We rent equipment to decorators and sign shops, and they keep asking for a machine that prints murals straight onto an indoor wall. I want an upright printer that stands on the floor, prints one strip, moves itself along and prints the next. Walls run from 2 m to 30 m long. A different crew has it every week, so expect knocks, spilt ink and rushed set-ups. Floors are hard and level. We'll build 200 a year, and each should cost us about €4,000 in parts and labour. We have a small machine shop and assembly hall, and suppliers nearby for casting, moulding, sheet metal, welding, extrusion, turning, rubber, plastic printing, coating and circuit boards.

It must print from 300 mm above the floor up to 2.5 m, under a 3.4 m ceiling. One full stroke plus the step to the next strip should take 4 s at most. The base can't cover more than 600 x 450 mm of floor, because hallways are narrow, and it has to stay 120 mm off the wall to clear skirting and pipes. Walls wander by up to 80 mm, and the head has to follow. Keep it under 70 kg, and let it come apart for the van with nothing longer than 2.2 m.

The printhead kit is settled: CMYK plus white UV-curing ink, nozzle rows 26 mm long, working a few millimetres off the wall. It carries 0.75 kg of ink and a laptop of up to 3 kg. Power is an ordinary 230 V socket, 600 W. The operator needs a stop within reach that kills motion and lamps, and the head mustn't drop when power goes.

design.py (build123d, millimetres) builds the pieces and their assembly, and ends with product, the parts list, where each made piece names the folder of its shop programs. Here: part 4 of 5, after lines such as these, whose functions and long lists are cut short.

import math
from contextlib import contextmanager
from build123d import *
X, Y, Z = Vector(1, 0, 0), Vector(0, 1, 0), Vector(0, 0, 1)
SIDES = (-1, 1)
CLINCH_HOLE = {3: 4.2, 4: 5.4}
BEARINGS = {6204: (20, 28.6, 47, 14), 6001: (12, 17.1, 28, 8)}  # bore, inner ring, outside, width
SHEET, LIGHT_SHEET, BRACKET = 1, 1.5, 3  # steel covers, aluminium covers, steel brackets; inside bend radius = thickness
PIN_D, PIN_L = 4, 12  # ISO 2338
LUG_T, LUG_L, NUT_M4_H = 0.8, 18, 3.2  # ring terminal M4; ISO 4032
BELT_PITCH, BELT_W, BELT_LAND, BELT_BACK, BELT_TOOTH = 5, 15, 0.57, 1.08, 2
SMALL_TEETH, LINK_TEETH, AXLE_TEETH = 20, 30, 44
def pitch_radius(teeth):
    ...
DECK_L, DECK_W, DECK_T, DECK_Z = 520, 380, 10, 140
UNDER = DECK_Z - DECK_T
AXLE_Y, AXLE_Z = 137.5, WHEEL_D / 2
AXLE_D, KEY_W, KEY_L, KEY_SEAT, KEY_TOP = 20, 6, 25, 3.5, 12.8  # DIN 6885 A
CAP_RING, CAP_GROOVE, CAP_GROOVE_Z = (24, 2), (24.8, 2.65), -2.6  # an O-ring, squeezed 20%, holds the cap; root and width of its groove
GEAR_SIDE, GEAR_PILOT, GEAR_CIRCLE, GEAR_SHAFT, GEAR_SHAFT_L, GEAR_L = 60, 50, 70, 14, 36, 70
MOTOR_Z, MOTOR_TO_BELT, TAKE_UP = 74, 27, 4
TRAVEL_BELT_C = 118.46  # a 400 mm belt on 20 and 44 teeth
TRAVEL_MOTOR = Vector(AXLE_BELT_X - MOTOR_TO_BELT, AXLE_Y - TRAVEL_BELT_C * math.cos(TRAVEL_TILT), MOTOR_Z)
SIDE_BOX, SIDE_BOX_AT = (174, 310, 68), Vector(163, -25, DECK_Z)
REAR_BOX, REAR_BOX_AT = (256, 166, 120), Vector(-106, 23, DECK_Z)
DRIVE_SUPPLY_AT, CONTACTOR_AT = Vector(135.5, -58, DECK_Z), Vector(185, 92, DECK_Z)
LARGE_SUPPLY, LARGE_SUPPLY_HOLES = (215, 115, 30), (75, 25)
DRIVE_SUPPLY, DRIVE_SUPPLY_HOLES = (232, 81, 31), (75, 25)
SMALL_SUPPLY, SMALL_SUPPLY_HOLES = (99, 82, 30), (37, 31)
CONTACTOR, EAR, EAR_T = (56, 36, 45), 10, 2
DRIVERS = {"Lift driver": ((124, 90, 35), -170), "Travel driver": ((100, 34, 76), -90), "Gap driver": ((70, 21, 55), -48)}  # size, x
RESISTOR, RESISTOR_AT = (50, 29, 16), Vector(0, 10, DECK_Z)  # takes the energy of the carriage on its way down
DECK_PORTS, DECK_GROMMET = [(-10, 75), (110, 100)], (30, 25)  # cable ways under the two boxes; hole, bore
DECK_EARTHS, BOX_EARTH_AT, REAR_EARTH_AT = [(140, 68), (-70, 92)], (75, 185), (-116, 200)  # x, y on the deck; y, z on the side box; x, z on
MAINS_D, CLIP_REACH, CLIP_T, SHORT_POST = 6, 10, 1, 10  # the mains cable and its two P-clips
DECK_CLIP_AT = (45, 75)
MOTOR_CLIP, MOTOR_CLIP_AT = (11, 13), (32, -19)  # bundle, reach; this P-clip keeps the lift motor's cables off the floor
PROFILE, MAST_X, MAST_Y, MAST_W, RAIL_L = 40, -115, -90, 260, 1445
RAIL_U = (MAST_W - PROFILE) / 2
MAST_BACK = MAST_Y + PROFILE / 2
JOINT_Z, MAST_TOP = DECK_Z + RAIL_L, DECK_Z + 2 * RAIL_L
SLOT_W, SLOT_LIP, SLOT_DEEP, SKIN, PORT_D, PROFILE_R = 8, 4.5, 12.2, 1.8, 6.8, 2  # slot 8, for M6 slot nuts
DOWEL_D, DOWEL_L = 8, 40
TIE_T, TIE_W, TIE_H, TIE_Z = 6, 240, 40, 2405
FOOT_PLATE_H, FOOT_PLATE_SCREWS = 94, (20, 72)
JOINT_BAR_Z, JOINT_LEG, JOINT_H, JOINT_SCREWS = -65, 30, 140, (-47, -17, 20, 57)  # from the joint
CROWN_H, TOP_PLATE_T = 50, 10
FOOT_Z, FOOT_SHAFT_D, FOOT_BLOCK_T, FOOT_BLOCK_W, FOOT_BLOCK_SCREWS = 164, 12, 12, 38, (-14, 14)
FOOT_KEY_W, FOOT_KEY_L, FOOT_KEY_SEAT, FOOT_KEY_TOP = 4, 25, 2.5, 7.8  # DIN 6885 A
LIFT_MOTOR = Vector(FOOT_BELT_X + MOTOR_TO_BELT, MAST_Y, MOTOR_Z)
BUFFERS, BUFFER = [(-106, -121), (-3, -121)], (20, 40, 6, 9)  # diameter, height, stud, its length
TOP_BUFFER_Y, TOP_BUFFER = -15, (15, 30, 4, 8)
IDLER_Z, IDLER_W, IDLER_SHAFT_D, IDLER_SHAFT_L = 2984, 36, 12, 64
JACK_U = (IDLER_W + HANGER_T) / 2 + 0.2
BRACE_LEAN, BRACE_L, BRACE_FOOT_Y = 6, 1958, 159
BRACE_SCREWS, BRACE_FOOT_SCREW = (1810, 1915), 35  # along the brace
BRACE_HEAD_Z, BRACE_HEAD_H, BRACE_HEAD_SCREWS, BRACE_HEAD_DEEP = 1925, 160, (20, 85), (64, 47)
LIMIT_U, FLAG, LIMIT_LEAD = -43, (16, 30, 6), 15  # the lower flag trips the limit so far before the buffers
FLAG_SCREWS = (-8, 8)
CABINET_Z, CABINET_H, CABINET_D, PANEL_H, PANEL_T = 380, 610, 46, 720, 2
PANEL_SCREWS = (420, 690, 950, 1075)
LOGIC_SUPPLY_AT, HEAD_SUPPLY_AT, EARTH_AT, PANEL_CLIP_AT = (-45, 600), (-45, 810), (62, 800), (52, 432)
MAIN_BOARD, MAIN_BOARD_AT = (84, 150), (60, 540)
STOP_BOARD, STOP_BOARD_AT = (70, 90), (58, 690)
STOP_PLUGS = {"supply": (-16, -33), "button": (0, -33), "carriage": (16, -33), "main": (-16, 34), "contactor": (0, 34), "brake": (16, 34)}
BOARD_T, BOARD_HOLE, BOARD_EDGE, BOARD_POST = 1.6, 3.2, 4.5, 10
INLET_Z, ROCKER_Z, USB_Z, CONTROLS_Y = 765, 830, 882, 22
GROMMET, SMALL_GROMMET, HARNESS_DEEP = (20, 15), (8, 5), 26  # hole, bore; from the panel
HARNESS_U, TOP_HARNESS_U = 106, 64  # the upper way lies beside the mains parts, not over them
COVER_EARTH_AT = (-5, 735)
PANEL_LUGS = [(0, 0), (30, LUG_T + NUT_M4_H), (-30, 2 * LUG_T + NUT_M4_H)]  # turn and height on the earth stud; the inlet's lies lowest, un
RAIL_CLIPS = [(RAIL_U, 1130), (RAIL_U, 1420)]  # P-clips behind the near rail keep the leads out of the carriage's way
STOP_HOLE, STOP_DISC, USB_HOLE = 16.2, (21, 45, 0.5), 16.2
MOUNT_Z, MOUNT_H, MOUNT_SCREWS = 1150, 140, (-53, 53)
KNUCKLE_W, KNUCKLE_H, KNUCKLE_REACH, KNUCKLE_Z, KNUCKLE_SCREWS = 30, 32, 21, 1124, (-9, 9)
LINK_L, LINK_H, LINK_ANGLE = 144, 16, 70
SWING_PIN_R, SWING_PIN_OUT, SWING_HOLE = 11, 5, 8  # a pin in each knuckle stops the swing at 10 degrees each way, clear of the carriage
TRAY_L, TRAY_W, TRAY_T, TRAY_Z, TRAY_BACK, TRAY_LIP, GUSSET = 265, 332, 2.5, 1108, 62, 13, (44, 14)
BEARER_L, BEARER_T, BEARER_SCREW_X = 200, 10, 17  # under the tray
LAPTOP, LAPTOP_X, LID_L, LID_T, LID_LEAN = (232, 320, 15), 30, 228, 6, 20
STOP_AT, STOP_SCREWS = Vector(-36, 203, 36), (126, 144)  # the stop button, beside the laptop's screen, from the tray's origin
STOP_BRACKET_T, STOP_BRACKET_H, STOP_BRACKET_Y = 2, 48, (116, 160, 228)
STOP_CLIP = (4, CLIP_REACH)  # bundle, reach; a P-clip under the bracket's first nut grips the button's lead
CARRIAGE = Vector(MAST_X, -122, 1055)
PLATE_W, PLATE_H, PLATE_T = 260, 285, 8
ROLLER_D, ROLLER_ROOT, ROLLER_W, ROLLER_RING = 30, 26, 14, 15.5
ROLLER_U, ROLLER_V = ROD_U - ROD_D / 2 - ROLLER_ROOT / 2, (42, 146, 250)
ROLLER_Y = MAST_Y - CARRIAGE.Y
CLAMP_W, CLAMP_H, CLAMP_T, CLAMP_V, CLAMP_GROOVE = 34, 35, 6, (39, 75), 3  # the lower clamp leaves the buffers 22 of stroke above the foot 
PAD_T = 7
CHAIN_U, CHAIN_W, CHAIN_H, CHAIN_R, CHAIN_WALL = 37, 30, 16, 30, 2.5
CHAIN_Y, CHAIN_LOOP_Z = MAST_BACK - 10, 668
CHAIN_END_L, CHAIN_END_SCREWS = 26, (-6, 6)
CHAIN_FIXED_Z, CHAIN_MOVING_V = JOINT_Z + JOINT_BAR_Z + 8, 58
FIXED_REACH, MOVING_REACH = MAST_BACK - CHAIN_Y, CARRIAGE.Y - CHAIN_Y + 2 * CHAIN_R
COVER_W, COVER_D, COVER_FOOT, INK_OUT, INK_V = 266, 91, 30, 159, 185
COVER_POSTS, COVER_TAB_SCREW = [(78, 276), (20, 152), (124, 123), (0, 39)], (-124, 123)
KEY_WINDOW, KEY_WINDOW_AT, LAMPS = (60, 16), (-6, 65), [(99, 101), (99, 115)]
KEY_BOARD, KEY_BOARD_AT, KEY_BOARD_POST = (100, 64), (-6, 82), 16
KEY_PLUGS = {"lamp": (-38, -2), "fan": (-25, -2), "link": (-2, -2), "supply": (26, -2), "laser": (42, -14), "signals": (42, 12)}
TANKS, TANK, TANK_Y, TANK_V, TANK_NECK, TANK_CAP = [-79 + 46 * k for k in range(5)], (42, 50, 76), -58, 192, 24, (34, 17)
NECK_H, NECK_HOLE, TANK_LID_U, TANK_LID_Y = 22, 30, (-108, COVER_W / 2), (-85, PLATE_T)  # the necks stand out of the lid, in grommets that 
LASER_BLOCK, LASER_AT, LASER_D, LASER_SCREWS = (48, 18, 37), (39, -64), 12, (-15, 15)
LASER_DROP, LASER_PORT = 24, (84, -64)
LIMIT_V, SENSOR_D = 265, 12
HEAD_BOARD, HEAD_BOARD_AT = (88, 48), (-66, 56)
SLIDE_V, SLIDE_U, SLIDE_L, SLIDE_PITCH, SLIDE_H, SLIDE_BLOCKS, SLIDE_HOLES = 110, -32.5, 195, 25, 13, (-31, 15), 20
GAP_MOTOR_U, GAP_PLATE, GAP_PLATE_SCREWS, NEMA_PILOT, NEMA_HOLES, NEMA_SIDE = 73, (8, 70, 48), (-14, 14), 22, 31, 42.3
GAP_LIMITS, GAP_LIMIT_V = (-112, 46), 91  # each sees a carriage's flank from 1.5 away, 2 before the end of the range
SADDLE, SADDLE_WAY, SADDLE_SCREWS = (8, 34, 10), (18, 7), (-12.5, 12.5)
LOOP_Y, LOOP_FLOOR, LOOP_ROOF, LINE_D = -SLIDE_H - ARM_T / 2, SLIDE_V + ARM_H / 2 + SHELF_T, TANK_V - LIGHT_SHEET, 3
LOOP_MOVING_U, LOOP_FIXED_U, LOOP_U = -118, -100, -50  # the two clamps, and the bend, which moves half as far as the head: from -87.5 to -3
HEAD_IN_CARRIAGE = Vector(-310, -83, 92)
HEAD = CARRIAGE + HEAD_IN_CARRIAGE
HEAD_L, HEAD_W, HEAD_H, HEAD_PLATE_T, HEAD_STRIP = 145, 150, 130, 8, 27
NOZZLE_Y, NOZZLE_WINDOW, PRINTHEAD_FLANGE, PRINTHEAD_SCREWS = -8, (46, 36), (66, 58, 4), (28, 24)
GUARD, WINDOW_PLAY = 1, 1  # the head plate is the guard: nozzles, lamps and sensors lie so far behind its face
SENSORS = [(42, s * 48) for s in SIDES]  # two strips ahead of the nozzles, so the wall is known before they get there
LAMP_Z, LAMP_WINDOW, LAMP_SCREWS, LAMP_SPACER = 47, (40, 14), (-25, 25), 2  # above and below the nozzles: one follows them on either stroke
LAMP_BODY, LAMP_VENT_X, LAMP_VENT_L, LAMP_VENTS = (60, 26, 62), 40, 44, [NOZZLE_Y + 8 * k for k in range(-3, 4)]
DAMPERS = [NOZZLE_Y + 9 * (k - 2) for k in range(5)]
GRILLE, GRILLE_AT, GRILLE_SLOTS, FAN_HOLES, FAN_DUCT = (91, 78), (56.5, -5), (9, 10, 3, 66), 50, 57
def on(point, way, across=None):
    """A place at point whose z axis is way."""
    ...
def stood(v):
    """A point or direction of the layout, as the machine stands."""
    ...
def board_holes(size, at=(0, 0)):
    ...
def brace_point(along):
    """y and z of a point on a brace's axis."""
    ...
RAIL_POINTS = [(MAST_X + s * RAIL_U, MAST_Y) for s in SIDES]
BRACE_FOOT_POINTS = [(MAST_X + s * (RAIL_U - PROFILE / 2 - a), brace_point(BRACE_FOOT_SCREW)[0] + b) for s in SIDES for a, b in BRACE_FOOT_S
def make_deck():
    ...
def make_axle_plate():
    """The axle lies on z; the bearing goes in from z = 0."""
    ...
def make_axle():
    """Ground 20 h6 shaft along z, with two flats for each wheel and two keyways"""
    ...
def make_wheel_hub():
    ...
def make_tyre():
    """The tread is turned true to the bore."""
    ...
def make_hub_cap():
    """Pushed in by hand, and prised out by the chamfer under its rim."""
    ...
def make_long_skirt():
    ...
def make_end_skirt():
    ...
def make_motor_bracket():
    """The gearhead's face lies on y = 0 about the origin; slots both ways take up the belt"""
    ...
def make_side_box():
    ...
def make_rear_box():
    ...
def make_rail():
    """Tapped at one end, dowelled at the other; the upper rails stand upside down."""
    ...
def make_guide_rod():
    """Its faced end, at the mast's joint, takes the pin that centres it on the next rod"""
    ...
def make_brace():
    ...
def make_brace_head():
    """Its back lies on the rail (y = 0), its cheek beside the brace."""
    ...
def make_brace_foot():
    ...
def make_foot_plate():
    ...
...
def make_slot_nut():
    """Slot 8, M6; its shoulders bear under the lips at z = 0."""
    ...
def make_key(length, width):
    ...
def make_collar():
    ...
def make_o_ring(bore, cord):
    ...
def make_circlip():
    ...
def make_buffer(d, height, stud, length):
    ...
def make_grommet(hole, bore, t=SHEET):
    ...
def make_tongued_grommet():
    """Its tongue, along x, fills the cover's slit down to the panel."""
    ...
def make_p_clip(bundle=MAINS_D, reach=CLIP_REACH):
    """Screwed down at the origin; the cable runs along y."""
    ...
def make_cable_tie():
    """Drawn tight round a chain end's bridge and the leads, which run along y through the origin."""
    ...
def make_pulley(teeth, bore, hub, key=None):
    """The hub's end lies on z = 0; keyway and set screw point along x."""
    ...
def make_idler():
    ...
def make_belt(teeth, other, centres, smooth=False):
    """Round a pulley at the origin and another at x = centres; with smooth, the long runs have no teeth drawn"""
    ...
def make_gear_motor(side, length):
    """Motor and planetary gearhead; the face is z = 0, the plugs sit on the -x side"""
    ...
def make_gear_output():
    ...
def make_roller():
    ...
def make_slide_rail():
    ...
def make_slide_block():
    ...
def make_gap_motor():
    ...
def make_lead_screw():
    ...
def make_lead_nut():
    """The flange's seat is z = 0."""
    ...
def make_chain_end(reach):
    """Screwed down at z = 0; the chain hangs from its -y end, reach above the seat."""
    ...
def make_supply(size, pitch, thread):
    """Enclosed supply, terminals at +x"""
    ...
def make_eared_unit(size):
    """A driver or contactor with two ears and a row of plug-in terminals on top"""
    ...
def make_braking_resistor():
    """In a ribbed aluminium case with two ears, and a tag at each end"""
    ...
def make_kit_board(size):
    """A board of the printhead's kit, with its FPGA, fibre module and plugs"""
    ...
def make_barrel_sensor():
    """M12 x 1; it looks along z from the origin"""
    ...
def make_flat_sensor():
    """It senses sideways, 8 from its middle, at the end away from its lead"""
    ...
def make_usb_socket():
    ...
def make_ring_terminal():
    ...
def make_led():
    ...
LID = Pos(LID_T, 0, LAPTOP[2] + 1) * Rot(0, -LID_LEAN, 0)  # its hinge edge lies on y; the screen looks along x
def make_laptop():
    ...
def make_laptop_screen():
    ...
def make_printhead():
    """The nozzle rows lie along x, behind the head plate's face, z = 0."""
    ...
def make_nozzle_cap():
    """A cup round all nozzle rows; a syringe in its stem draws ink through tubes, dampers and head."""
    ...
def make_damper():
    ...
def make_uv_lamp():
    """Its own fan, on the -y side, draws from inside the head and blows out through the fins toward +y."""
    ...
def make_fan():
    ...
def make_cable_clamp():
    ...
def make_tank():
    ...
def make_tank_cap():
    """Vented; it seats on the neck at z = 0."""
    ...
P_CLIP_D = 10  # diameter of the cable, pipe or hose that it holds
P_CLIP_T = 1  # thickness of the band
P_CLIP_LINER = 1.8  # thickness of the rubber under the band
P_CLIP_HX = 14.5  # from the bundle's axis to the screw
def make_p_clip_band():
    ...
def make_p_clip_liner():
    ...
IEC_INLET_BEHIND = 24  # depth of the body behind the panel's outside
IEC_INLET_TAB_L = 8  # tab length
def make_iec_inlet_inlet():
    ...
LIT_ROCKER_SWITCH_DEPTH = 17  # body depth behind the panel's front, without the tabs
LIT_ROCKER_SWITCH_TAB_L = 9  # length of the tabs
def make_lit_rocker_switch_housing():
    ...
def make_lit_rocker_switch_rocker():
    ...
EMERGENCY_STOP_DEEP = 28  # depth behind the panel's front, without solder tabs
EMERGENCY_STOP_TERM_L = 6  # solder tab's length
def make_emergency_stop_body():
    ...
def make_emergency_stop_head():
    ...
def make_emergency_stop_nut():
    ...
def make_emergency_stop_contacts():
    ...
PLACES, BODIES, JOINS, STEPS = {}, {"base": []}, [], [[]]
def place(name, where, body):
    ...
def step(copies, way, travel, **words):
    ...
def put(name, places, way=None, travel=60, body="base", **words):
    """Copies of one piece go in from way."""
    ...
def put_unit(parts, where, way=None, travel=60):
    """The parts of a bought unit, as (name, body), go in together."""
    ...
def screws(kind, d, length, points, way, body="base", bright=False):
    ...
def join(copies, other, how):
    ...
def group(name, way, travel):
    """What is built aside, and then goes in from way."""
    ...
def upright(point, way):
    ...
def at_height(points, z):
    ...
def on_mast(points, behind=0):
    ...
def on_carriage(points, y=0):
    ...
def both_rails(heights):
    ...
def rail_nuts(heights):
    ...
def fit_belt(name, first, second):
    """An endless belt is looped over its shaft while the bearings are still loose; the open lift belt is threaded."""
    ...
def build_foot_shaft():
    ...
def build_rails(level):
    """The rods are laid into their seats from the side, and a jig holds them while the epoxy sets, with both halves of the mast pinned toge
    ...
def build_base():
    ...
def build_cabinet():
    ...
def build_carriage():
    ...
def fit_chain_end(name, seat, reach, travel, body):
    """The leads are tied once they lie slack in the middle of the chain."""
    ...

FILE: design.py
def build_lift():
    car, crown = "carriage", MAST_TOP - CROWN_H / 2
    with group("crown", Y, 40):
        put("Crown plate", on(on_mast([(0, MAST_TOP - CROWN_H)], TIE_T)[0], -Y))
        put("Limit flag", on(on_mast([(LIMIT_U, crown)])[0], -Y), -Y)
        screws("Button", 4, 12, on_mast([(LIMIT_U, crown + d) for d in FLAG_SCREWS], TIE_T), Y)
    screws("Button", 6, 16, on_mast(both_rails([crown]), TIE_T), Y)
    with group("top plate", Z, 60):
        put("Top plate", Pos(MAST_X, MAST_Y, MAST_TOP))
        put("Top buffer", [on((MAST_X + s * ROLLER_U, MAST_Y + TOP_BUFFER_Y, MAST_TOP), -Z) for s in SIDES], -Z, 12)
    screws("Button", 8, 25, at_height(RAIL_POINTS, MAST_TOP + TOP_PLATE_T), Z)
    idler = Vector(MAST_X, MAST_Y, IDLER_Z)
    jacks = [(MAST_X + s * JACK_U, MAST_Y) for s in SIDES]  # these screws draw the hangers up to tension the belt, and nuts lock them
    with group("idler", -Y, 60):
        put("Idler shaft", on(idler - X * (IDLER_SHAFT_L / 2), X, Z))
        step([place("Idler", on(idler, X, Z), "idler"), place("Idler sleeve", on(idler - X * (IDLER_W / 2), X), "base")], X, 60)
        for s in SIDES:
            put("Idler hanger", upright(idler + X * (s * JACK_U), X), X * s, 20)
        screws("Set", 4, 5, at_height(jacks, IDLER_Z - IDLER_SHAFT_D / 2 - 5), -Z)
    put("Nut M6", [on(p, -Z) for p in at_height(jacks, MAST_TOP)], -Y, 40)
    screws("Hexagon", 6, 35, at_height(jacks, MAST_TOP + TOP_PLATE_T), Z)
    fit_belt("Lift belt", (MAST_X, MAST_Y, FOOT_Z), idler)
    put("Belt pad", on(CARRIAGE + Y * (PLATE_T + PAD_T), -Y), -Z, 100, car)
    put("Belt clamp", [on(p, -Y) for p in on_carriage([(0, v) for v in CLAMP_V], ROLLER_Y - pitch_radius(SMALL_TEETH) + BELT_LAND)], body=car, path=[stood(v) for v in (Y * 8, Z * -150, X * -30, Y * -150)])
    screws("Countersunk", 4, 25, on_carriage(CLAMP_POINTS), -Y, car)
    fit_chain_end("Fixed chain end", on_mast([(CHAIN_U, CHAIN_FIXED_Z + CHAIN_END_L / 2)])[0], FIXED_REACH, 60, "base")
    fit_chain_end("Moving chain end", on_carriage([(CHAIN_U, CHAIN_MOVING_V + CHAIN_END_L / 2)])[0], MOVING_REACH, 100, car)
    for p in on_mast(RAIL_CLIPS):
        put_unit([("Rail clip", "base"), ("Rail clip liner", "base")], on(p - X * P_CLIP_HX, Y), Y, 20)
    screws("Button", 6, 12, on_mast(RAIL_CLIPS, 2 * P_CLIP_T + 0.2), Y)


def close_carriage():
    car, front = "carriage", -COVER_D
    put("Cover post", [on(p, -Y) for p in on_carriage(COVER_POSTS)], -Y, 10, car)
    with group("carriage cover", -Y, 100):
        cover = put("Carriage cover", Pos(CARRIAGE), body=car)[0]
        posts = board_holes(KEY_BOARD, KEY_BOARD_AT)
        join(put("Key board standoff", [on(p, Y) for p in on_carriage(posts, front)], -Y, 20, car), cover, "press")
        join(put("Signal lamp", [on(p, -Y) for p in on_carriage(LAMPS, front + SHEET + 1)], Y, 12, car), cover, "glue")
        join(put("Small grommet", on(CARRIAGE + (*LASER_PORT, COVER_FOOT), -Z), -Z, 10, car), cover, "snap")
        laser = CARRIAGE + (*LASER_AT, COVER_FOOT)
        put("Laser block", Pos(laser), -Z, 20, car)
        screws("Button", 4, 8, [laser + (d, 0, SHEET) for d in LASER_SCREWS], Z, car)
        put("Laser pointer", on(laser - (22, 0, LASER_DROP), X), X, 50, car)
        screws("Set", 4, 5, [laser - Z * (LASER_DROP + LASER_D / 2 + 5)], -Z, car)
        put("Key board", on(on_carriage([KEY_BOARD_AT], front + KEY_BOARD_POST + BOARD_T)[0], -Y), Y, 90, car)
        screws("Button", 3, 6, on_carriage(posts, front + KEY_BOARD_POST + BOARD_T), Y, car)
    screws("Button", 4, 8, on_carriage(COVER_POSTS + [COVER_TAB_SCREW], front), -Y, car, bright=True)


def build_braces():
    lean = Z.rotate(Axis.X, BRACE_LEAN)
    put("Brace head", [Pos(p) for p in on_mast(both_rails([BRACE_HEAD_Z]))], Y)
    screws("Button", 6, 12, on_mast(both_rails([BRACE_HEAD_Z + z for z in BRACE_HEAD_SCREWS]), BRACKET), Y)
    for s in SIDES:
        x = MAST_X + s * RAIL_U
        seats = [(Vector(x, *brace_point(BRACE_FOOT_SCREW)), X * -s)] + [(Vector(x, *brace_point(along)), X) for along in BRACE_SCREWS]
        put("Brace foot", on((x - s * PROFILE / 2, seats[0][0].Y, DECK_Z), Z, X * -s), Z)
        screws("Button", 5, 12, at_height(BRACE_FOOT_POINTS[1 + s:3 + s], DECK_Z + BRACKET), Z)
        with group(f"brace {'near' if s > 0 else 'far'}", Y, 100):
            put("Brace", on((x, BRACE_FOOT_Y, DECK_Z), lean))
            put("Slot nut", [on(p + way * (PROFILE / 2 - SLOT_LIP), way, lean) for p, way in seats], lean, BRACE_L)
        for p, way in seats:
            screws("Button", 6, 12, [p + way * (PROFILE / 2 + BRACKET)], way, bright=True)


MOUNT = Vector(MAST_X + MAST_W / 2, MAST_Y, MOUNT_Z)
PIVOT = Vector(MOUNT.X + TIE_T + KNUCKLE_REACH, MAST_Y, KNUCKLE_Z)
LINK_WAY = X.rotate(Axis.Z, LINK_ANGLE)
TRAY = PIVOT + LINK_WAY * LINK_L + (KNUCKLE_REACH, 0, TRAY_Z - KNUCKLE_Z)
LAPTOP_AT = TRAY + (LAPTOP_X, 0, TRAY_T)
STOP = TRAY + STOP_AT


def fit_knuckle(where, way):
    knuckle = put("Knuckle", where, way)[0]
    join(put("Pin", where * Pos(SWING_PIN + Z * (KNUCKLE_H / 2 + SWING_PIN_OUT - PIN_L)), Z, 10), knuckle, "press")


def fit_stop_button():
    with group("stop button", -X, 20):
        bracket = put("Stop bracket", Pos(TRAY + Z * STOP_AT.Z))[0]
        join(put("Stop disc", on(STOP, X), X, 15), bracket, "glue")
        put_unit([("Stop body", "base"), ("Stop head", "base")], on(STOP, X), X, 15)
        put("Stop nut", on(STOP, X), -X, 12)
        put("Stop contacts", on(STOP, X), -X, 12)
    screws("Button", 4, 12, [TRAY + (TRAY_T, y, STOP_AT.Z) for y in STOP_SCREWS], X)
    first, second = (TRAY + (-STOP_BRACKET_T, y, STOP_AT.Z) for y in STOP_SCREWS)
    put("Stop clip", on(first, -X, Z), -X, 10)
    put("Nut M4", [on(first - X * (2 * CLIP_T), -X), on(second, -X)], -X, 10)


def build_tray():
    with group("tray mount", X, 40):
        put("Tray mount", upright(MOUNT, X))
        fit_knuckle(Pos(PIVOT), X)
        screws("Countersunk", 5, 16, [(MOUNT.X, MAST_Y + d, KNUCKLE_Z) for d in KNUCKLE_SCREWS], -X)
    screws("Cap", 6, 16, [MOUNT + (TIE_T, 0, d) for d in MOUNT_SCREWS], X, bright=True)
    put("Tray link", on(PIVOT + Z * (KNUCKLE_H / 2), Z, LINK_WAY), Z, 20)
    screws("Cap", 8, 35, [PIVOT + Z * (KNUCKLE_H / 2 + LINK_H)], Z)
    with group("tray", -Z, 60):
        put("Tray", Pos(TRAY))
        fit_knuckle(on(PIVOT + LINK_WAY * LINK_L, Z, -X), -X)
        screws("Button", 5, 12, [(TRAY.X + TRAY_T, TRAY.Y + d, KNUCKLE_Z) for d in KNUCKLE_SCREWS], X)
        under = PIVOT + LINK_WAY * LINK_L - Z * (KNUCKLE_H / 2 + BEARER_T)
        put("Tray bearer", Pos(under), -Z, 20)
        screws("Button", 8, 20, [under], -Z)
        screws("Button", 4, 12, [TRAY + (BEARER_SCREW_X, 0, TRAY_T)], Z)
        fit_stop_button()
    screws("Cap", 8, 35, [PIVOT + LINK_WAY * LINK_L + Z * (KNUCKLE_H / 2 + LINK_H)], Z)
    step([place("Laptop", Pos(LAPTOP_AT), "base"), place("Laptop screen", Pos(LAPTOP_AT) * LID, "base")], Z, 80)
    join(["Laptop screen-1"], "Laptop-1", "glue")
    join(["Laptop-1"], "Tray-1", "rests")


def build():
    put("Deck", Pos(0, 0, UNDER))
    build_foot_shaft()
    build_rails(0)
    screws("Countersunk", 8, 30, at_height(RAIL_POINTS, UNDER), -Z)
    foot, splice = [DECK_Z + v for v in FOOT_PLATE_SCREWS], [JOINT_Z + v for v in JOINT_SCREWS]
    rail_nuts(foot + list(PANEL_SCREWS))
    put("Slot nut", [on(p, Y, -Z) for p in on_mast(RAIL_CLIPS, -SLOT_LIP)], Z, RAIL_L)
    rail_nuts(splice[:2])
    put("Slot nut", [on(MOUNT + (-SLOT_LIP, 0, d), X, -Z) for d in MOUNT_SCREWS], Z, RAIL_L)
    put("Foot plate", on(on_mast([(0, DECK_Z)], TIE_T)[0], -Y), Y)
    screws("Button", 6, 16, on_mast(both_rails(foot), TIE_T), Y)
    build_base()
    build_cabinet()
    build_rails(1)
    rail_nuts(splice[2:] + [BRACE_HEAD_Z + z for z in BRACE_HEAD_SCREWS] + [TIE_Z, MAST_TOP - CROWN_H / 2])
    put("Joint plate", on(on_mast([(0, JOINT_Z)], TIE_T)[0], -Y), Y)
    put("Tie plate", on(on_mast([(0, TIE_Z - TIE_H / 2)], TIE_T)[0], -Y), Y)
    screws("Button", 6, 16, on_mast(both_rails(splice + [TIE_Z]), TIE_T), Y)
    build_braces()
    build_carriage()
    build_lift()
    close_carriage()
    build_tray()


def copies(name, piece):
    return [where * piece for where in PLACES[name]]


# ================================================================ cables and tubes
def base(x, y, z):
    return "base", Vector(x, y, z)


def mast(u, deep, z):
    return "base", Vector(MAST_X + u, MAST_BACK + deep, z)


def car(u, y, v):
    return "carriage", CARRIAGE + (u, y, v)


def head(x, y, z):
    return "head", HEAD + (x, y, z)


def cable(d, colour, *way, spare=2):
    """A cable along way, its corners rounded to three diameters or more."""
    points = [p for _, p in way]
    runs = [b - a for a, b in zip(points, points[1:])]
    through = [(way[0][0], points[0], runs[0])]
    for (body, corner), come, go in zip(way[1:], runs, runs[1:]):
        back = min((3 * d + spare) * math.tan(math.radians(come.get_angle(go)) / 2), come.length - 0.5, go.length - 0.5)
        start = corner - come.normalized() * back
        if back > 0.2 and (start - through[-1][1]).dot(come.normalized()) > 0.4:
            through.append((body, start, come))
        through.append((body, corner + go.normalized() * back, go))
    through.append((way[-1][0], points[-1], runs[-1]))
    return {"d": d, "finish": f"{colour} rubber", "through": [[body, stood(p), stood(v.normalized())] for body, p, v in through]}


def pair(d, apart, *way):
    """Two leads side by side."""
    return [cable(d, colour, *[(body, p + Vector(apart) * (s * d / 2)) for body, p in way]) for colour, s in (("red", -1), ("black", 1))]


def terminal(supply, k):
    """Screw k of a supply in the cabinet: -3 live, -2 neutral, -1 earth, 1 minus, 2 plus."""
    at, reach = {"logic": (LOGIC_SUPPLY_AT, LARGE_SUPPLY[0] / 2 - 6), "head": (HEAD_SUPPLY_AT, 6 - SMALL_SUPPLY[0] / 2)}[supply]
    return mast(at[0] + 9.5 * k, 23, at[1] + reach)


def panel_lug(k, back=0):
    """The mouth of ring terminal k on the panel's earth stud, or a point so far beyond it."""
    turn, height = PANEL_LUGS[k]
    return "base", on_mast([EARTH_AT], PANEL_T + height + 2)[0] - Z.rotate(Axis.Y, turn) * (LUG_L + back)


def stop_plug(name, deep):
    """From a plug of the stop board straight out to deep."""
    u, z = STOP_BOARD_AT[0] + STOP_PLUGS[name][0], STOP_BOARD_AT[1] - STOP_PLUGS[name][1]
    return mast(u, BOARD_POST + BOARD_T, z), mast(u, deep, z)


def key_plug(name, y):
    """From a plug of the key board straight out to y."""
    u, v = KEY_BOARD_AT[0] + KEY_PLUGS[name][0], KEY_BOARD_AT[1] + KEY_PLUGS[name][1]
    face = KEY_BOARD_POST - COVER_D
    return car(u, face + BOARD_T * (y > face), v), car(u, y, v)


def head_plug(u, v, y):
    """From a plug of the head board straight out to y."""
    return car(HEAD_BOARD_AT[0] + u, -BOARD_POST - BOARD_T - 9, HEAD_BOARD_AT[1] + v), car(HEAD_BOARD_AT[0] + u, y, HEAD_BOARD_AT[1] + v)


def main_plug(u, z, deep):
    """From a plug of the main board straight out to deep."""
    return mast(MAIN_BOARD_AT[0] + u, BOARD_POST + BOARD_T + 9, MAIN_BOARD_AT[1] + z), mast(MAIN_BOARD_AT[0] + u, deep, MAIN_BOARD_AT[1] + z)


def driver_plug(name, k, z):
    """From terminal k of a driver straight up to z."""
    (_, _, height), x = DRIVERS[name + " driver"]
    return base(x, REAR_BOX_AT.Y + 5.08 * k, DECK_Z + height), base(x, REAR_BOX_AT.Y + 5.08 * k, z)


def contactor_plug(k, z):
    return [base(CONTACTOR_AT.X + 5.08 * k, CONTACTOR_AT.Y, h) for h in (DECK_Z + CONTACTOR[2], z)]


def grommets(du, dy, *heights, u=HARNESS_U):
    """Up or down the line of a grommet of the cabinet, off its middle by du and dy."""
    return [mast(u + du, PANEL_T + HARNESS_DEEP + dy, z) for z in heights]


def port(k, dx, dy, *heights):
    return [base(DECK_PORTS[k][0] + dx, DECK_PORTS[k][1] + dy, z) for z in heights]


def chain(du, top=CHAIN_FIXED_Z, end=CHAIN_MOVING_V, out=0):
    """Along the drag chain, from its fixed end round the loop to the carriage; out: from its middle line."""
    x, r = MAST_X + CHAIN_U + du, CHAIN_R + out
    centre = Vector(x, CHAIN_Y - CHAIN_R, CHAIN_LOOP_Z)
    loop = [centre + Y.rotate(Axis.X, -22.5 - 45 * k) * (r / math.cos(math.pi / 8)) for k in range(4)]
    return [base(x, centre.Y + r, top), *[base(*p) for p in loop], car(CHAIN_U + du, centre.Y - r - CARRIAGE.Y, end)]


def rail_clip(u, z, d, angle, above=15):
    """Up through a clip on the rail; the lead lies against its lining, at angle round it."""
    off = X.rotate(Axis.Z, angle) * ((P_CLIP_D - d) / 2)
    return [mast(u - P_CLIP_HX + off.X, P_CLIP_T + P_CLIP_LINER + P_CLIP_D / 2 + off.Y, z + h) for h in (-12, above)]


def to_carriage(du, dy, lane, d, angle):
    """Out of the cabinet's top, up through the clips behind the rail, over the joint plate, through the chain and out of the front of its moving end."""
    over, end = JOINT_Z + 5, CHAIN_MOVING_V + CHAIN_END_L - 4
    clipped = [p for at in RAIL_CLIPS for p in rail_clip(*at, d, angle)]
    return [*grommets(du, dy, 955, 1030, u=TOP_HARNESS_U), *clipped, mast(96 + lane, 28, 1470), mast(CHAIN_U + lane, 28, 1550), mast(CHAIN_U + lane, 28, over), *chain(lane, over, end), car(CHAIN_U + lane, -44, end)]


def to_head(d, colour, lane, lift, before, after):
    """A line from the carriage through the fixed clamp, round the loop and through the clamp on the slide arm into the head.
    lane: across the ribbon; lift: above the shelf. Between the clamps lie 190 or more, and the far end of the gap's range needs 104."""
    y, low, high = LOOP_Y + lane, LOOP_FLOOR + lift, LOOP_ROOF - lift
    arm = lambda u: ("head", CARRIAGE + (u, y, low))
    first = cable(d, colour, *before, car(LOOP_FIXED_U, y, high), car(LOOP_FIXED_U + SADDLE[0] / 2, y, high))
    last = cable(d, colour, arm(LOOP_MOVING_U + SADDLE[0] / 2), arm(LOOP_MOVING_U), *after)
    bend = [(car(LOOP_U, y, high), X), (car(LOOP_U + (high - low) / 2, y, (high + low) / 2), -Z), (arm(LOOP_U), -X)]
    return first | {"through": first["through"] + [[body, stood(p), stood(way)] for (body, p), way in bend] + last["through"]}


def mains_cables():
    inlet, switch = MAST_W / 2 - IEC_INLET_BEHIND - IEC_INLET_TAB_L, MAST_W / 2 - LIT_ROCKER_SWITCH_DEPTH - LIT_ROCKER_SWITCH_TAB_L
    drive_end, box_wall, rear_wall = DRIVE_SUPPLY_AT.Y + DRIVE_SUPPLY[0] / 2 - 9, SIDE_BOX_AT.X - SIDE_BOX[0] / 2 + SHEET + 2, REAR_BOX_AT.Y + REAR_BOX[1] / 2 - SHEET - 2
    side_earth, rear_earth = (lambda back, x=x, y=y: base(x - LUG_L - back, y, DECK_Z + 2) for x, y in DECK_EARTHS)
    in_clip = MAINS_D / 2 + CLIP_T
    panel_clip = [mast(PANEL_CLIP_AT[0] + s * 24, PANEL_T + in_clip, PANEL_CLIP_AT[1] + CLIP_REACH) for s in SIDES]
    deck_clip = [base(DECK_CLIP_AT[0] + s * 20, DECK_CLIP_AT[1] + CLIP_REACH, UNDER - SHORT_POST - in_clip) for s in SIDES]
    out = []
    for colour, k, tab, pole, lane in (("brown", -3, -7, 18.5, 0), ("blue", -2, 7, 29.5, 4)):
        u = terminal("logic", k)[1].X - MAST_X
        out += [cable(2.5, colour, mast(inlet, 21, INLET_Z + tab), mast(80 + lane, 21, INLET_Z + tab), mast(80 + lane, pole, ROCKER_Z), mast(switch, pole, ROCKER_Z)),
                cable(2.5, colour, mast(switch, pole, ROCKER_Z + 10), mast(8 + lane, pole, ROCKER_Z + 10), mast(8 + lane, 30, 748 - lane), mast(u, 30, 748 - lane), terminal("logic", k)),
                cable(2.5, colour, terminal("logic", k), terminal("head", k))]
    return out + [
        cable(2.5, "green", mast(inlet, 17, INLET_Z), mast(EARTH_AT[0], 6, INLET_Z), panel_lug(0)),
        cable(2.5, "green", panel_lug(1), panel_lug(1, 36), mast(LOGIC_SUPPLY_AT[0] - 9.5, 18, 738), terminal("logic", -1)),
        cable(2.5, "green", terminal("logic", -1), terminal("head", -1)),
        cable(2.5, "green", panel_lug(1), panel_lug(1, 14), mast(44, 44, 756), mast(30, 45, COVER_EARTH_AT[1]), mast(COVER_EARTH_AT[0] + 18, 45, COVER_EARTH_AT[1])),
        cable(MAINS_D, "black", terminal("logic", -2), mast(-64, 41, 715), mast(-35, 41, 728), mast(0, 36, 690), mast(0, 36, 480), *panel_clip, *grommets(-3.8, 0, 420, 215), *port(0, -7, -3, 215, 114), *deck_clip,
              *port(1, -6, -2, 114, 182), base(DRIVE_SUPPLY_AT.X - 19, drive_end + 3, DECK_Z + 22)),  # three cores
        cable(2.5, "green", panel_lug(2), panel_lug(2, 10), mast(88, 5, 752), mast(122, 5, 735), mast(122, 8, 480), mast(116, 36, 462), *grommets(-3.3, 5, 405, 196), base(-34, -20, 178), base(-28, 50, 172), base(-40, 99, 172), base(-104, 99, 172),
              rear_earth(14), rear_earth(0)),
        cable(2.5, "green", rear_earth(0), rear_earth(26), base(REAR_EARTH_AT[0], rear_wall, 160), base(REAR_EARTH_AT[0], rear_wall, REAR_EARTH_AT[1] - LUG_L)),
        cable(2.5, "green", base(DRIVE_SUPPLY_AT.X - 9.5, drive_end, DECK_Z + 21), base(DRIVE_SUPPLY_AT.X - 9.5, 58, 170), base(100, DECK_EARTHS[0][1], 166), side_earth(22), side_earth(0)),
        cable(2.5, "green", side_earth(0), side_earth(20), base(box_wall, BOX_EARTH_AT[0], 146), base(box_wall, BOX_EARTH_AT[0], BOX_EARTH_AT[1] - LUG_L))]


def cabinet_cables():
    side = MAST_W / 2
    stop_clip = [base(TRAY.X - STOP_BRACKET_T - CLIP_T - STOP_CLIP[0] / 2, TRAY.Y + STOP_SCREWS[0] + s * 20, STOP.Z + STOP_CLIP[1]) for s in SIDES]
    return [
        cable(4, "red", terminal("logic", 2), mast(-26, 40, 723), *stop_plug("supply", 38)[::-1]),
        cable(3, "black", *stop_plug("main", 36), *main_plug(-18, 71, 36)[::-1]),
        cable(4, "yellow", *stop_plug("button", 36), mast(56, 38, 905), *grommets(0.5, 0, 955, 1030, u=TOP_HARNESS_U), *rail_clip(*RAIL_CLIPS[0], 4, 310, 26),
              base(TRAY.X - 56, TRAY.Y - 14, TRAY_Z + 30), base(TRAY.X - 80, TRAY.Y + 96, TRAY_Z + 36), *stop_clip,  # slack for the tray's swing
              *[base(STOP.X - back, STOP.Y + y, STOP.Z + 6.7) for back, y in ((52, -60), (52, -4.4), (EMERGENCY_STOP_DEEP + EMERGENCY_STOP_TERM_L, -4.4))]),  # four cores, two for each contact
        cable(4, "grey", mast(side - 20, 24, USB_Z), mast(72, 30, USB_Z), mast(68, 43, 800), mast(66, 43, 660), *main_plug(8, 71, 38)[::-1]),
        cable(4, "black", mast(side + 2, 24, USB_Z), mast(side + 18, 24, USB_Z), mast(side + 4, 24, 930), mast(side + 4, 24, 1000), mast(side - 6, 8, 1030), mast(side - 6, 8, TRAY_Z + 26), base(TRAY.X - 50, TRAY.Y - 20, TRAY_Z + 20),
              base(TRAY.X - 20, TRAY.Y + 40, TRAY_Z - 5),
              *[base(LAPTOP_AT.X + 35, TRAY.Y + y, z) for y, z in ((100, TRAY_Z - 5), (184, TRAY_Z - 17), (184, TRAY_Z + 11), (LAPTOP[1] / 2, TRAY_Z + 11))]),
        cable(3, "black", *stop_plug("contactor", 34), mast(110, 36, 620), *grommets(0.5, 5.3, 440, 205), *port(0, 0, -10, 205, 106), *port(1, 0, 8, 106, 201), *contactor_plug(-3, 201)[::-1]),
        cable(3, "black", *stop_plug("brake", 30), mast(114, 32, 630), *grommets(3.8, 4, 440, 246), *driver_plug("Lift", -2, 246)[::-1]),
        cable(3, "grey", *main_plug(-14, -71, 36), *grommets(0.5, -5.3, 420, 242), *driver_plug("Lift", -3, 242)[::-1]),
        cable(3, "grey", *main_plug(0, -71, 34), *grommets(1.4, 0, 440, 238), *driver_plug("Travel", -3, 238)[::-1]),
        cable(3, "grey", *main_plug(14, -71, 34), *grommets(3.8, -4, 450, 226), *driver_plug("Gap", -3, 226)[::-1])]


def drive_cables():
    lift, travel = lambda x: base(LIFT_MOTOR.X + x, MAST_Y + 10, MOTOR_Z - 35), lambda x: base(TRAVEL_MOTOR.X - x, TRAVEL_MOTOR.Y + 10, MOTOR_Z - 34)
    clipped = lambda dy: [base(MOTOR_CLIP_AT[0] + s * 28, MOTOR_CLIP_AT[1] - MOTOR_CLIP[1] + dy, UNDER - MOTOR_CLIP[0] / 2 - CLIP_T) for s in SIDES]
    return [
        cable(5, "red", base(DRIVE_SUPPLY_AT.X + 19, DRIVE_SUPPLY_AT.Y + DRIVE_SUPPLY[0] / 2 - 9, DECK_Z + 21), base(DRIVE_SUPPLY_AT.X + 19, 50, 203), *contactor_plug(2, 203)[::-1]),
        cable(5, "red", *contactor_plug(0, 203), *port(1, 5, -3, 203, 100), *port(0, 7, -5, 100, 232), *driver_plug("Lift", 0, 232)[::-1]),
        cable(3, "red", *driver_plug("Lift", -1, 234), *driver_plug("Travel", -1, 234)[::-1]),
        cable(3, "red", *driver_plug("Travel", 0, 230), *driver_plug("Gap", 0, 230)[::-1]),
        *[cable(2.5, "white", *driver_plug("Lift", k, 252), base(RESISTOR_AT.X, y, 252), base(RESISTOR_AT.X, y, DECK_Z + RESISTOR[2] + 6))
          for k, y in ((-1, RESISTOR_AT.Y - RESISTOR[0] / 2 + 4), (1, RESISTOR_AT.Y + RESISTOR[0] / 2 - 4))],
        cable(6, "orange", *driver_plug("Lift", 2, 240), *port(0, -5, 6, 240, 104), base(-44, 56, 110), *clipped(-2.5), base(LIFT_MOTOR.X + 95, -47, 39), lift(95)),
        cable(5, "grey", *driver_plug("Lift", 3, 248), *port(0, 2, 9, 248, 96), base(-36, 60, 102), *clipped(3), base(LIFT_MOTOR.X + 195, -47, 39), lift(195)),
        cable(5, "black", *driver_plug("Travel", 2, 240), *port(0, 8, 4, 240, 40), base(TRAVEL_MOTOR.X - 95, 72, 40), travel(95)),
        cable(4, "grey", *driver_plug("Travel", 3, 236), *port(0, 0.5, 0, 236, 40), travel(135))]


def carriage_cables():
    front = KEY_BOARD_POST - COVER_D - 10
    wall = 4
    return [cable(wall, "black", *chain(s * (CHAIN_W - wall) / 2, out=wall * k - (CHAIN_H - wall) / 2)) for s in SIDES for k in range(CHAIN_H // wall)] + [
        cable(4, "black", *driver_plug("Gap", -1, 216), *grommets(5, 0, 216, 470), mast(120, 42, 560), mast(120, 42, 700), mast(88, 43, 735), mast(88, 43, 905), *to_carriage(5, 0, 7.5, 4, 20),
              car(66, -46, 72), car(GAP_MOTOR_U + 34.5, -46, 68), car(GAP_MOTOR_U + 34.5, -46, SLIDE_V - 16)),
        cable(5, "red", *stop_plug("carriage", 38), mast(74, 37, 790), mast(50, 30, 905), *to_carriage(-4.5, 0, 2.5, 5, 185), *key_plug("supply", -52)[::-1]),
        cable(4, "black", terminal("head", 2), mast(-26, 30, 745), mast(24, 40, 760), mast(44, 42, 880), mast(62, 44, 925), *to_carriage(0.5, 4.5, -2.5, 4, 90), car(10, -44, 72), *head_plug(14, 20, -40)[::-1]),
        cable(3, "yellow", *main_plug(30, 0, 36), mast(100, 38, 690), mast(82, 43, 735), mast(82, 43, 870), mast(74, 26, 915), *to_carriage(0.5, -4.5, -7, 3, 255), car(6, -40, 66), *head_plug(36, 0, -36)[::-1]),
        cable(3, "grey", *key_plug("link", -48), *head_plug(18, -20, -44)[::-1]),
        *pair(1.5, (0.7, 1, 0.7), *key_plug("laser", front), car(LASER_PORT[0], front, 60), car(*LASER_PORT, 45), car(*LASER_PORT, COVER_FOOT - LASER_DROP), car(LASER_AT[0] + 22, LASER_AT[1], COVER_FOOT - LASER_DROP)),
        *[lead for u, v in LAMPS for lead in pair(1.5, (1, 0, 1), *key_plug("signals", front), car(60, -78, v), car(u, -77, v), car(u, 6 - COVER_D, v))],
        *pair(1.5, (0, 1, 1), car(LIMIT_U, -16, LIMIT_V), car(LIMIT_U, -26, LIMIT_V), car(-109, -26, LIMIT_V), car(-109, -84, 240), car(-109, -84, 50), *head_plug(-16, -20, -60)[::-1]),
        *pair(1.5, (0.7, 1, 0.7), car(GAP_LIMITS[0] + 12, -3.5, GAP_LIMIT_V), car(-92, -3.5, GAP_LIMIT_V), car(-92, -4, 62), car(-118, -4, 56), car(-118, -30, 50), *head_plug(-8, -20, -32)[::-1]),
        *pair(1.5, (1, 0, 1), car(GAP_LIMITS[1] - 12, -3.5, GAP_LIMIT_V), car(12, -4, 84), car(6, -32, 54), *head_plug(8, -20, -32)[::-1])]


def head_cables():
    """One ribbon, 15 x 7: two flat cables, five leads and five ink tubes, in layers."""
    lanes, y, z = [LINE_D * k for k in range(-2, 3)], LOOP_Y - HEAD_IN_CARRIAGE.Y, LOOP_FLOOR - HEAD_IN_CARRIAGE.Z
    turn = lambda lane, lift: car(LOOP_FIXED_U - 21 - lane, LOOP_Y + lane, LOOP_ROOF - lift)  # where a line comes in from the front
    out = []
    for s, lift in zip(SIDES, (0.25, 0.75)):
        side = head(25, NOZZLE_Y + (NOZZLE_WINDOW[0] - WINDOW_PLAY) / 2, 8 * s)
        out.append(to_head(0.5, "white", 0, lift, [*head_plug(2 * s, 20, -82 + s), car(-120, -82 + s, 76), car(-120, -82 + s, LOOP_ROOF - lift), turn(-1, lift)],
                           [head(40 + 4 * s, y, z + lift), head(25, 53 + s, z + lift), head(25, 53 + s, 8 * s), side]))
    lift, back = 1 + LINE_D / 2, HEAD_L - LIGHT_SHEET - LINE_D
    at = lambda x, lane: head(x, y + lane, z + lift)
    leads = [  # colour, its plug, and its way in the head: the three fans, the lower and upper lamp, the lower and upper distance sensor
        ("black", key_plug("fan", -52), [at(back, lanes[0]), head(back, 36, z), head(back, 22, -5), head(back, -20, -5), head(110, -66, 5), head(GRILLE_AT[0] + 30, -66, 5)]),
        ("red", key_plug("lamp", -56), [at(back - 3.5, lanes[1]), head(back - 3.5, 32, z), head(back, 18, 0), head(back, -12, 0), head(118, -26, -12), head(96, NOZZLE_Y - 18, -LAMP_Z - 5), head(LAMP_BODY[2], NOZZLE_Y - 18, -LAMP_Z - 5)]),
        ("red", key_plug("lamp", -60), [at(102, lanes[2]), head(102, 36, z + lift), head(96, NOZZLE_Y + 18, LAMP_Z + 5), head(LAMP_BODY[2], NOZZLE_Y + 18, LAMP_Z + 5)]),
        ("grey", head_plug(-8, 20, -60), [at(96, lanes[3]), head(94, SENSORS[0][0], z), head(92, *SENSORS[0]), head(60 + GUARD, *SENSORS[0])]),
        ("grey", head_plug(-16, 20, -64), [at(90, lanes[4]), head(84, *SENSORS[1]), head(60 + GUARD, *SENSORS[1])])]
    for k, (lane, (colour, plug, way)) in enumerate(zip(lanes, leads)):
        u = LOOP_FIXED_U - 21 - lane
        before = [*plug, car(u, -72, 90 - 4 * k), car(u, -72, LOOP_ROOF - lift), turn(lane, lift)]
        cores = {"red": -LINE_D / 4, "black": LINE_D / 4} if colour == "red" else {colour: 0}  # a lamp's two leads share a lane
        for core, off in cores.items():
            out.append(to_head(LINE_D / len(cores), core, lane + off, lift, *([(body, p + (off, off, off)) for body, p in part] for part in (before, way))))
    lift += LINE_D
    for k, (lane, u, damper) in enumerate(zip(lanes[::-1], TANKS, DAMPERS[::-1])):  # ink: C, M, Y, K and white in opaque tubes
        row, x = TANK_Y + 3.5 * k, 116 - lane
        tank = [car(u, TANK_Y, TANK_V - 14), car(u, TANK_Y, 164), *[car(u - 25, row, 164)] * (k > 0), car(LOOP_FIXED_U - 21 - lane, row, 164)]
        out.append(to_head(LINE_D, "black", lane, lift, [*tank, turn(lane, lift)], [at(x, lane), head(x, 40, z + lift), head(x, damper, 19), head(84, damper, 19)]))
    return out


def cables():
    return mains_cables() + cabinet_cables() + drive_cables() + carriage_cables() + head_cables()


if __name__ == "__main__":
    build()
    assembly = Compound(children=[
        *copies("Deck", make_deck()),  # Deck
        *copies("Foot shaft", make_foot_shaft()),  # Foot shaft
        *copies("Foot block", make_foot_block()),  # Foot block
        *copies("Rail", make_rail()),  # Rail
        *copies("Guide rod", make_guide_rod()),  # Guide rod
        *copies("Foot plate", make_foot_plate()),  # Foot plate
        *copies("Motor bracket", make_motor_bracket()),  # Motor bracket
        *copies("Axle", make_axle()),  # Axle
        *copies("Axle plate", make_axle_plate()),  # Axle plate
        *copies("Wheel hub", make_wheel_hub()),  # Wheel hub
        *copies("Tyre", make_tyre()),  # Tyre
        *copies("Hub cap", make_hub_cap()),  # Hub cap
        *copies("Long skirt", make_long_skirt()),  # Long skirt
        *copies("End skirt", make_end_skirt()),  # End skirt
        *copies("Side box", make_side_box()),  # Side box
        *copies("Rear box", make_rear_box()),  # Rear box
        *copies("Cabinet panel", make_cabinet_panel()),  # Cabinet panel
        *copies("Limit flag", make_limit_flag()),  # Limit flag
        *copies("Stop board", make_stop_board()),  # Stop board
        *copies("Cabinet cover", make_cabinet_cover()),  # Cabinet cover
        *copies("Joint plate", make_joint_plate()),  # Joint plate
        *copies("Tie plate", make_tie_plate()),  # Tie plate
        *copies("Brace head", make_brace_head()),  # Brace head
        *copies("Brace foot", make_brace_foot()),  # Brace foot

        *copies("Brace", make_brace()),  # Brace
        *copies("Carriage plate", make_carriage_plate()),  # Carriage plate
        *copies("Roller bush", make_roller_bush()),  # Roller bush
        *copies("Eccentric bush", make_eccentric_bush()),  # Eccentric bush
        *copies("Slide arm", make_slide_arm()),  # Slide arm
        *copies("Loop shelf", make_loop_shelf()),  # Loop shelf
        *copies("Nut block", make_nut_block()),  # Nut block
        *copies("Gap motor plate", make_gap_motor_plate()),  # Gap motor plate
        *copies("Head plate", make_head_plate()),  # Head plate
        *copies("Skew cam", make_skew_cam()),  # Skew cam
        *copies("Cap holder", make_cap_holder()),  # Cap holder
        *copies("Head shell", make_head_shell()),  # Head shell
        *copies("Head pan", make_head_pan()),  # Head pan
        *copies("Grille", make_grille()),  # Grille
        *copies("End wall", make_end_wall()),  # End wall
        *copies("Tank rack", make_tank_rack()),  # Tank rack
        *copies("Tank lid", make_tank_lid()),  # Tank lid
        *copies("Crown plate", make_crown_plate()),  # Crown plate
        *copies("Top plate", make_top_plate()),  # Top plate
        *copies("Idler shaft", make_idler_shaft()),  # Idler shaft
        *copies("Idler hanger", make_idler_hanger()),  # Idler hanger
        *copies("Belt pad", make_belt_pad()),  # Belt pad
        *copies("Belt clamp", make_belt_clamp()),  # Belt clamp
        *copies("Carriage cover", make_carriage_cover()),  # Carriage cover
        *copies("Laser block", make_laser_block()),  # Laser block
        *copies("Key board", make_key_board()),  # Key board
        *copies("Tray mount", make_tray_mount()),  # Tray mount
        *copies("Knuckle", make_knuckle()),  # Knuckle
        *copies("Tray link", make_tray_link()),  # Tray link
        *copies("Tray", make_tray()),  # Tray
        *copies("Tray bearer", make_tray_bearer()),  # Tray bearer
        *copies("Stop bracket", make_stop_bracket()),  # Stop bracket
        *copies("Foot bearing outer", make_ring(*BEARINGS[6001][1:])),  # Foot bearing outer
        *copies("Foot bearing inner", make_ring(*BEARINGS[6001][:2], BEARINGS[6001][3])),  # Foot bearing inner
        *copies("Foot key", make_key(FOOT_KEY_L, FOOT_KEY_W)),  # Foot key
        *copies("Foot pulley", make_pulley(SMALL_TEETH, FOOT_SHAFT_D, 26, (FOOT_KEY_W, FOOT_KEY_TOP))),  # Foot pulley
        *copies("Circlip", make_circlip()),  # Circlip
        *copies("Foot belt", make_belt(SMALL_TEETH, SMALL_TEETH, FOOT_Z - MOTOR_Z)),  # Foot belt
        *copies("Buffer", make_buffer(*BUFFER)),  # Buffer
        *copies("Dowel", make_ring(0, DOWEL_D, DOWEL_L)),  # Dowel
        *copies("Pin", make_ring(0, PIN_D, PIN_L)),  # Pin
        *copies("Slot nut", make_slot_nut()),  # Slot nut
        *copies("Drive supply", make_supply(DRIVE_SUPPLY, DRIVE_SUPPLY_HOLES, 4)),  # Drive supply
        *copies("Lift motor", make_gear_motor(60, 140)),  # Lift motor
        *copies("Lift output", make_gear_output()),  # Lift output
        *copies("Motor pulley", make_pulley(SMALL_TEETH, GEAR_SHAFT, 26, (5, 9.3))),  # Motor pulley
        *copies("Travel motor", make_gear_motor(57, 80)),  # Travel motor
        *copies("Travel output", make_gear_output()),  # Travel output
        *copies("Key", make_key(KEY_L, KEY_W)),  # Key
        *copies("Link pulley", make_pulley(LINK_TEETH, AXLE_D, 36, (KEY_W, KEY_TOP))),  # Link pulley
        *copies("Axle bearing outer", make_ring(*BEARINGS[6204][1:])),  # Axle bearing outer
        *copies("Axle bearing inner", make_ring(*BEARINGS[6204][:2], BEARINGS[6204][3])),  # Axle bearing inner
        *copies("Wheel washer", make_ring(6.6, 22, 2)),  # Wheel washer
        *copies("Cap ring", make_o_ring(*CAP_RING)),  # Cap ring
        *copies("Axle pulley", make_pulley(AXLE_TEETH, AXLE_D, 36, (KEY_W, KEY_TOP))),  # Axle pulley
        *copies("Link belt", make_belt(LINK_TEETH, LINK_TEETH, 2 * AXLE_Y)),  # Link belt
        *copies("Travel belt", make_belt(SMALL_TEETH, AXLE_TEETH, TRAVEL_BELT_C)),  # Travel belt
        *copies("Washer M6", make_ring(6.4, 12, 1.6)),  # Washer M6
        *copies("Deck grommet", make_grommet(*DECK_GROMMET, DECK_T)),  # Deck grommet
        *copies("Lift driver", make_eared_unit(DRIVERS["Lift driver"][0])),  # Lift driver
        *copies("Travel driver", make_eared_unit(DRIVERS["Travel driver"][0])),  # Travel driver
        *copies("Gap driver", make_eared_unit(DRIVERS["Gap driver"][0])),  # Gap driver
        *copies("Contactor", make_eared_unit(CONTACTOR)),  # Contactor
        *copies("Braking resistor", make_braking_resistor()),  # Braking resistor
        *copies("Earth terminal", make_ring_terminal()),  # Earth terminal
        *copies("Earth stud", make_ring(0, 4, 12)),  # Earth stud
        *copies("Nut M4", make_nut(4, 7, NUT_M4_H)),  # Nut M4
        *copies("Grommet", make_grommet(*GROMMET)),  # Grommet
        *copies("Cabinet grommet", make_tongued_grommet()),  # Cabinet grommet
        *copies("Mains clip", make_p_clip()),  # Mains clip
        *copies("Motor clip", make_p_clip(*MOTOR_CLIP)),  # Motor clip
        *copies("Stop clip", make_p_clip(*STOP_CLIP)),  # Stop clip
        *copies("Rail clip", make_p_clip_band()),  # Rail clip
        *copies("Rail clip liner", make_p_clip_liner()),  # Rail clip liner
        *copies("Short post", make_post(4, 7, SHORT_POST, True)),  # Short post
        *copies("Cabinet standoff", make_ring(3, CLINCH_HOLE[3], BOARD_POST)),  # Cabinet standoff
        *copies("Post stud", make_ring(0, 4, 10)),  # Post stud
        *copies("Cabinet post", make_post(4, 7, CABINET_D - SHEET, False)),  # Cabinet post
        *copies("Logic supply", make_supply(LARGE_SUPPLY, LARGE_SUPPLY_HOLES, 4)),  # Logic supply
        *copies("Head supply", make_supply(SMALL_SUPPLY, SMALL_SUPPLY_HOLES, 3)),  # Head supply
        *copies("Main board", make_kit_board(MAIN_BOARD)),  # Main board
        *copies("Mains inlet", make_iec_inlet_inlet()),  # Mains inlet
        *copies("Nut M3", make_nut(3, 5.5, 2.4)),  # Nut M3
        *copies("Mains switch", make_lit_rocker_switch_housing()),  # Mains switch
        *copies("Mains rocker", make_lit_rocker_switch_rocker()),  # Mains rocker
        *copies("USB socket", make_usb_socket()),  # USB socket
        *copies("USB nut", make_nut(16, 19, 3)),  # USB nut
        *copies("Stop disc", make_ring(*STOP_DISC)),  # Stop disc
        *copies("Stop body", make_emergency_stop_body()),  # Stop body
        *copies("Stop head", make_emergency_stop_head()),  # Stop head
        *copies("Stop nut", make_emergency_stop_nut()),  # Stop nut
        *copies("Stop contacts", make_emergency_stop_contacts()),  # Stop contacts
        *copies("Washer M8", make_ring(8.4, 16, 1.6)),  # Washer M8
        *copies("Roller", make_roller()),  # Roller
        *copies("Roller ring", make_ring(8, ROLLER_RING, ROLLER_W)),  # Roller ring
        *copies("Lock nut M8", make_nut(8, 13, 6.8, 2.4)),  # Lock nut M8
        *copies("Lift limit", make_barrel_sensor()),  # Lift limit
        *copies("Sensor nut", make_nut(12, 18, 6)),  # Sensor nut
        *copies("Slide rail", make_slide_rail()),  # Slide rail
        *copies("Slide block", make_slide_block()),  # Slide block
        *copies("Gap limit", make_flat_sensor()),  # Gap limit
        *copies("Lead nut", make_lead_nut()),  # Lead nut
        *copies("Gap motor", make_gap_motor()),  # Gap motor
        *copies("Lead screw", make_lead_screw()),  # Lead screw
        *copies("Collar", make_collar()),  # Collar
        *copies("Printhead", make_printhead()),  # Printhead
        *copies("Damper", make_damper()),  # Damper
        *copies("UV lamp", make_uv_lamp()),  # UV lamp
        *copies("Lamp spacer", make_ring(3.2, 7, LAMP_SPACER)),  # Lamp spacer
        *copies("Nozzle cap", make_nozzle_cap()),  # Nozzle cap
        *copies("Thumb screw", make_thumb_screw()),  # Thumb screw
        *copies("Distance sensor", make_barrel_sensor()),  # Distance sensor
        *copies("Cable clamp", make_cable_clamp()),  # Cable clamp
        *copies("Fan", make_fan()),  # Fan
        *copies("Lock nut M3", make_nut(3, 5.5, 2.4, 1.6)),  # Lock nut M3
        *copies("Clinch nut", make_clinch_nut()),  # Clinch nut
        *copies("Board post", make_post(3, 5.5, BOARD_POST, True)),  # Board post
        *copies("Head board", make_kit_board(HEAD_BOARD)),  # Head board
        *copies("Ink tank", make_tank()),  # Ink tank
        *copies("Thin nut M8", make_nut(8, 13, 4)),  # Thin nut M8
        *copies("Top buffer", make_buffer(*TOP_BUFFER)),  # Top buffer
        *copies("Idler", make_idler()),  # Idler
        *copies("Idler sleeve", make_ring(IDLER_SHAFT_D, 20, IDLER_W)),  # Idler sleeve
        *copies("Nut M6", make_nut(6, 10, 5.2)),  # Nut M6
        *copies("Lift belt", make_belt(SMALL_TEETH, SMALL_TEETH, IDLER_Z - FOOT_Z, smooth=True)),  # Lift belt
        *copies("Fixed chain end", make_chain_end(FIXED_REACH)),  # Fixed chain end
        *copies("Moving chain end", make_chain_end(MOVING_REACH)),  # Moving chain end
        *copies("Cable tie", make_cable_tie()),  # Cable tie
        *copies("Cover post", make_post(4, 7, COVER_D - SHEET, True)),  # Cover post
        *copies("Key board standoff", make_ring(3, CLINCH_HOLE[3], KEY_BOARD_POST)),  # Key board standoff
        *copies("Signal lamp", make_led()),  # Signal lamp
        *copies("Small grommet", make_grommet(*SMALL_GROMMET)),  # Small grommet
        *copies("Laser pointer", make_ring(0, LASER_D, 44)),  # Laser pointer
        *copies("Tank cap", make_tank_cap()),  # Tank cap
        *copies("Neck grommet", make_grommet(NECK_HOLE, TANK_NECK, LIGHT_SHEET)),  # Neck grommet
        *copies("Laptop", make_laptop()),  # Laptop
        *copies("Laptop screen", make_laptop_screen()),  # Laptop screen
        *copies("Button screw M3x12", make_screw("Button", 3, 12)),  # Button screw M3x12
        *copies("Button screw M3x25", make_screw("Button", 3, 25)),  # Button screw M3x25
        *copies("Button screw M3x6", make_screw("Button", 3, 6)),  # Button screw M3x6
        *copies("Button screw M3x8", make_screw("Button", 3, 8)),  # Button screw M3x8
        *copies("Button screw M4x10", make_screw("Button", 4, 10)),  # Button screw M4x10
        *copies("Button screw M4x12", make_screw("Button", 4, 12)),  # Button screw M4x12
        *copies("Button screw M4x16", make_screw("Button", 4, 16)),  # Button screw M4x16
        *copies("Button screw M4x20", make_screw("Button", 4, 20)),  # Button screw M4x20
        *copies("Button screw M4x6", make_screw("Button", 4, 6)),  # Button screw M4x6
        *copies("Button screw M4x8", make_screw("Button", 4, 8)),  # Button screw M4x8
        *copies("Button screw M5x12", make_screw("Button", 5, 12)),  # Button screw M5x12
        *copies("Button screw M6x12", make_screw("Button", 6, 12)),  # Button screw M6x12
        *copies("Button screw M6x16", make_screw("Button", 6, 16)),  # Button screw M6x16
        *copies("Button screw M6x20", make_screw("Button", 6, 20)),  # Button screw M6x20
        *copies("Button screw M8x20", make_screw("Button", 8, 20)),  # Button screw M8x20
        *copies("Button screw M8x25", make_screw("Button", 8, 25)),  # Button screw M8x25
        *copies("Button screw M8x50", make_screw("Button", 8, 50, flanged=True)),  # Button screw M8x50
        *copies("Cap screw M3x10", make_screw("Cap", 3, 10)),  # Cap screw M3x10
        *copies("Cap screw M3x8", make_screw("Cap", 3, 8)),  # Cap screw M3x8
        *copies("Cap screw M8x35", make_screw("Cap", 8, 35)),  # Cap screw M8x35
        *copies("Countersunk screw M3x10", make_screw("Countersunk", 3, 10)),  # Countersunk screw M3x10
        *copies("Countersunk screw M3x16", make_screw("Countersunk", 3, 16)),  # Countersunk screw M3x16
        *copies("Countersunk screw M4x14", make_screw("Countersunk", 4, 14)),  # Countersunk screw M4x14
        *copies("Countersunk screw M4x20", make_screw("Countersunk", 4, 20)),  # Countersunk screw M4x20
        *copies("Countersunk screw M4x25", make_screw("Countersunk", 4, 25)),  # Countersunk screw M4x25
        *copies("Countersunk screw M5x16", make_screw("Countersunk", 5, 16)),  # Countersunk screw M5x16
        *copies("Countersunk screw M6x20", make_screw("Countersunk", 6, 20)),  # Countersunk screw M6x20
        *copies("Countersunk screw M8x30", make_screw("Countersunk", 8, 30)),  # Countersunk screw M8x30
        *copies("Hexagon screw M6x35", make_hexagon_screw(6, 35, 10, 4)),  # Hexagon screw M6x35
        *copies("Set screw M4x5", make_screw("Set", 4, 5)),  # Set screw M4x5
        *copies("Bright button screw M4x8", make_screw("Button", 4, 8)),  # Bright button screw M4x8
        *copies("Bright button screw M6x12", make_screw("Button", 6, 12)),  # Bright button screw M6x12
        *copies("Bright cap screw M6x16", make_screw("Cap", 6, 16)),  # Bright cap screw M6x16
        *copies("Bright countersunk screw M3x10", make_screw("Countersunk", 3, 10)),  # Bright countersunk screw M3x10
    ])

    def hinge(name, at, axis, parent="base"):
        return {"name": name, "type": "hinge", "on": parent, "moves": name, "at": stood(at), "axis": stood(axis)}

    product = {
        "name": "Vertical wall mural printer",
        "yearly": 200,
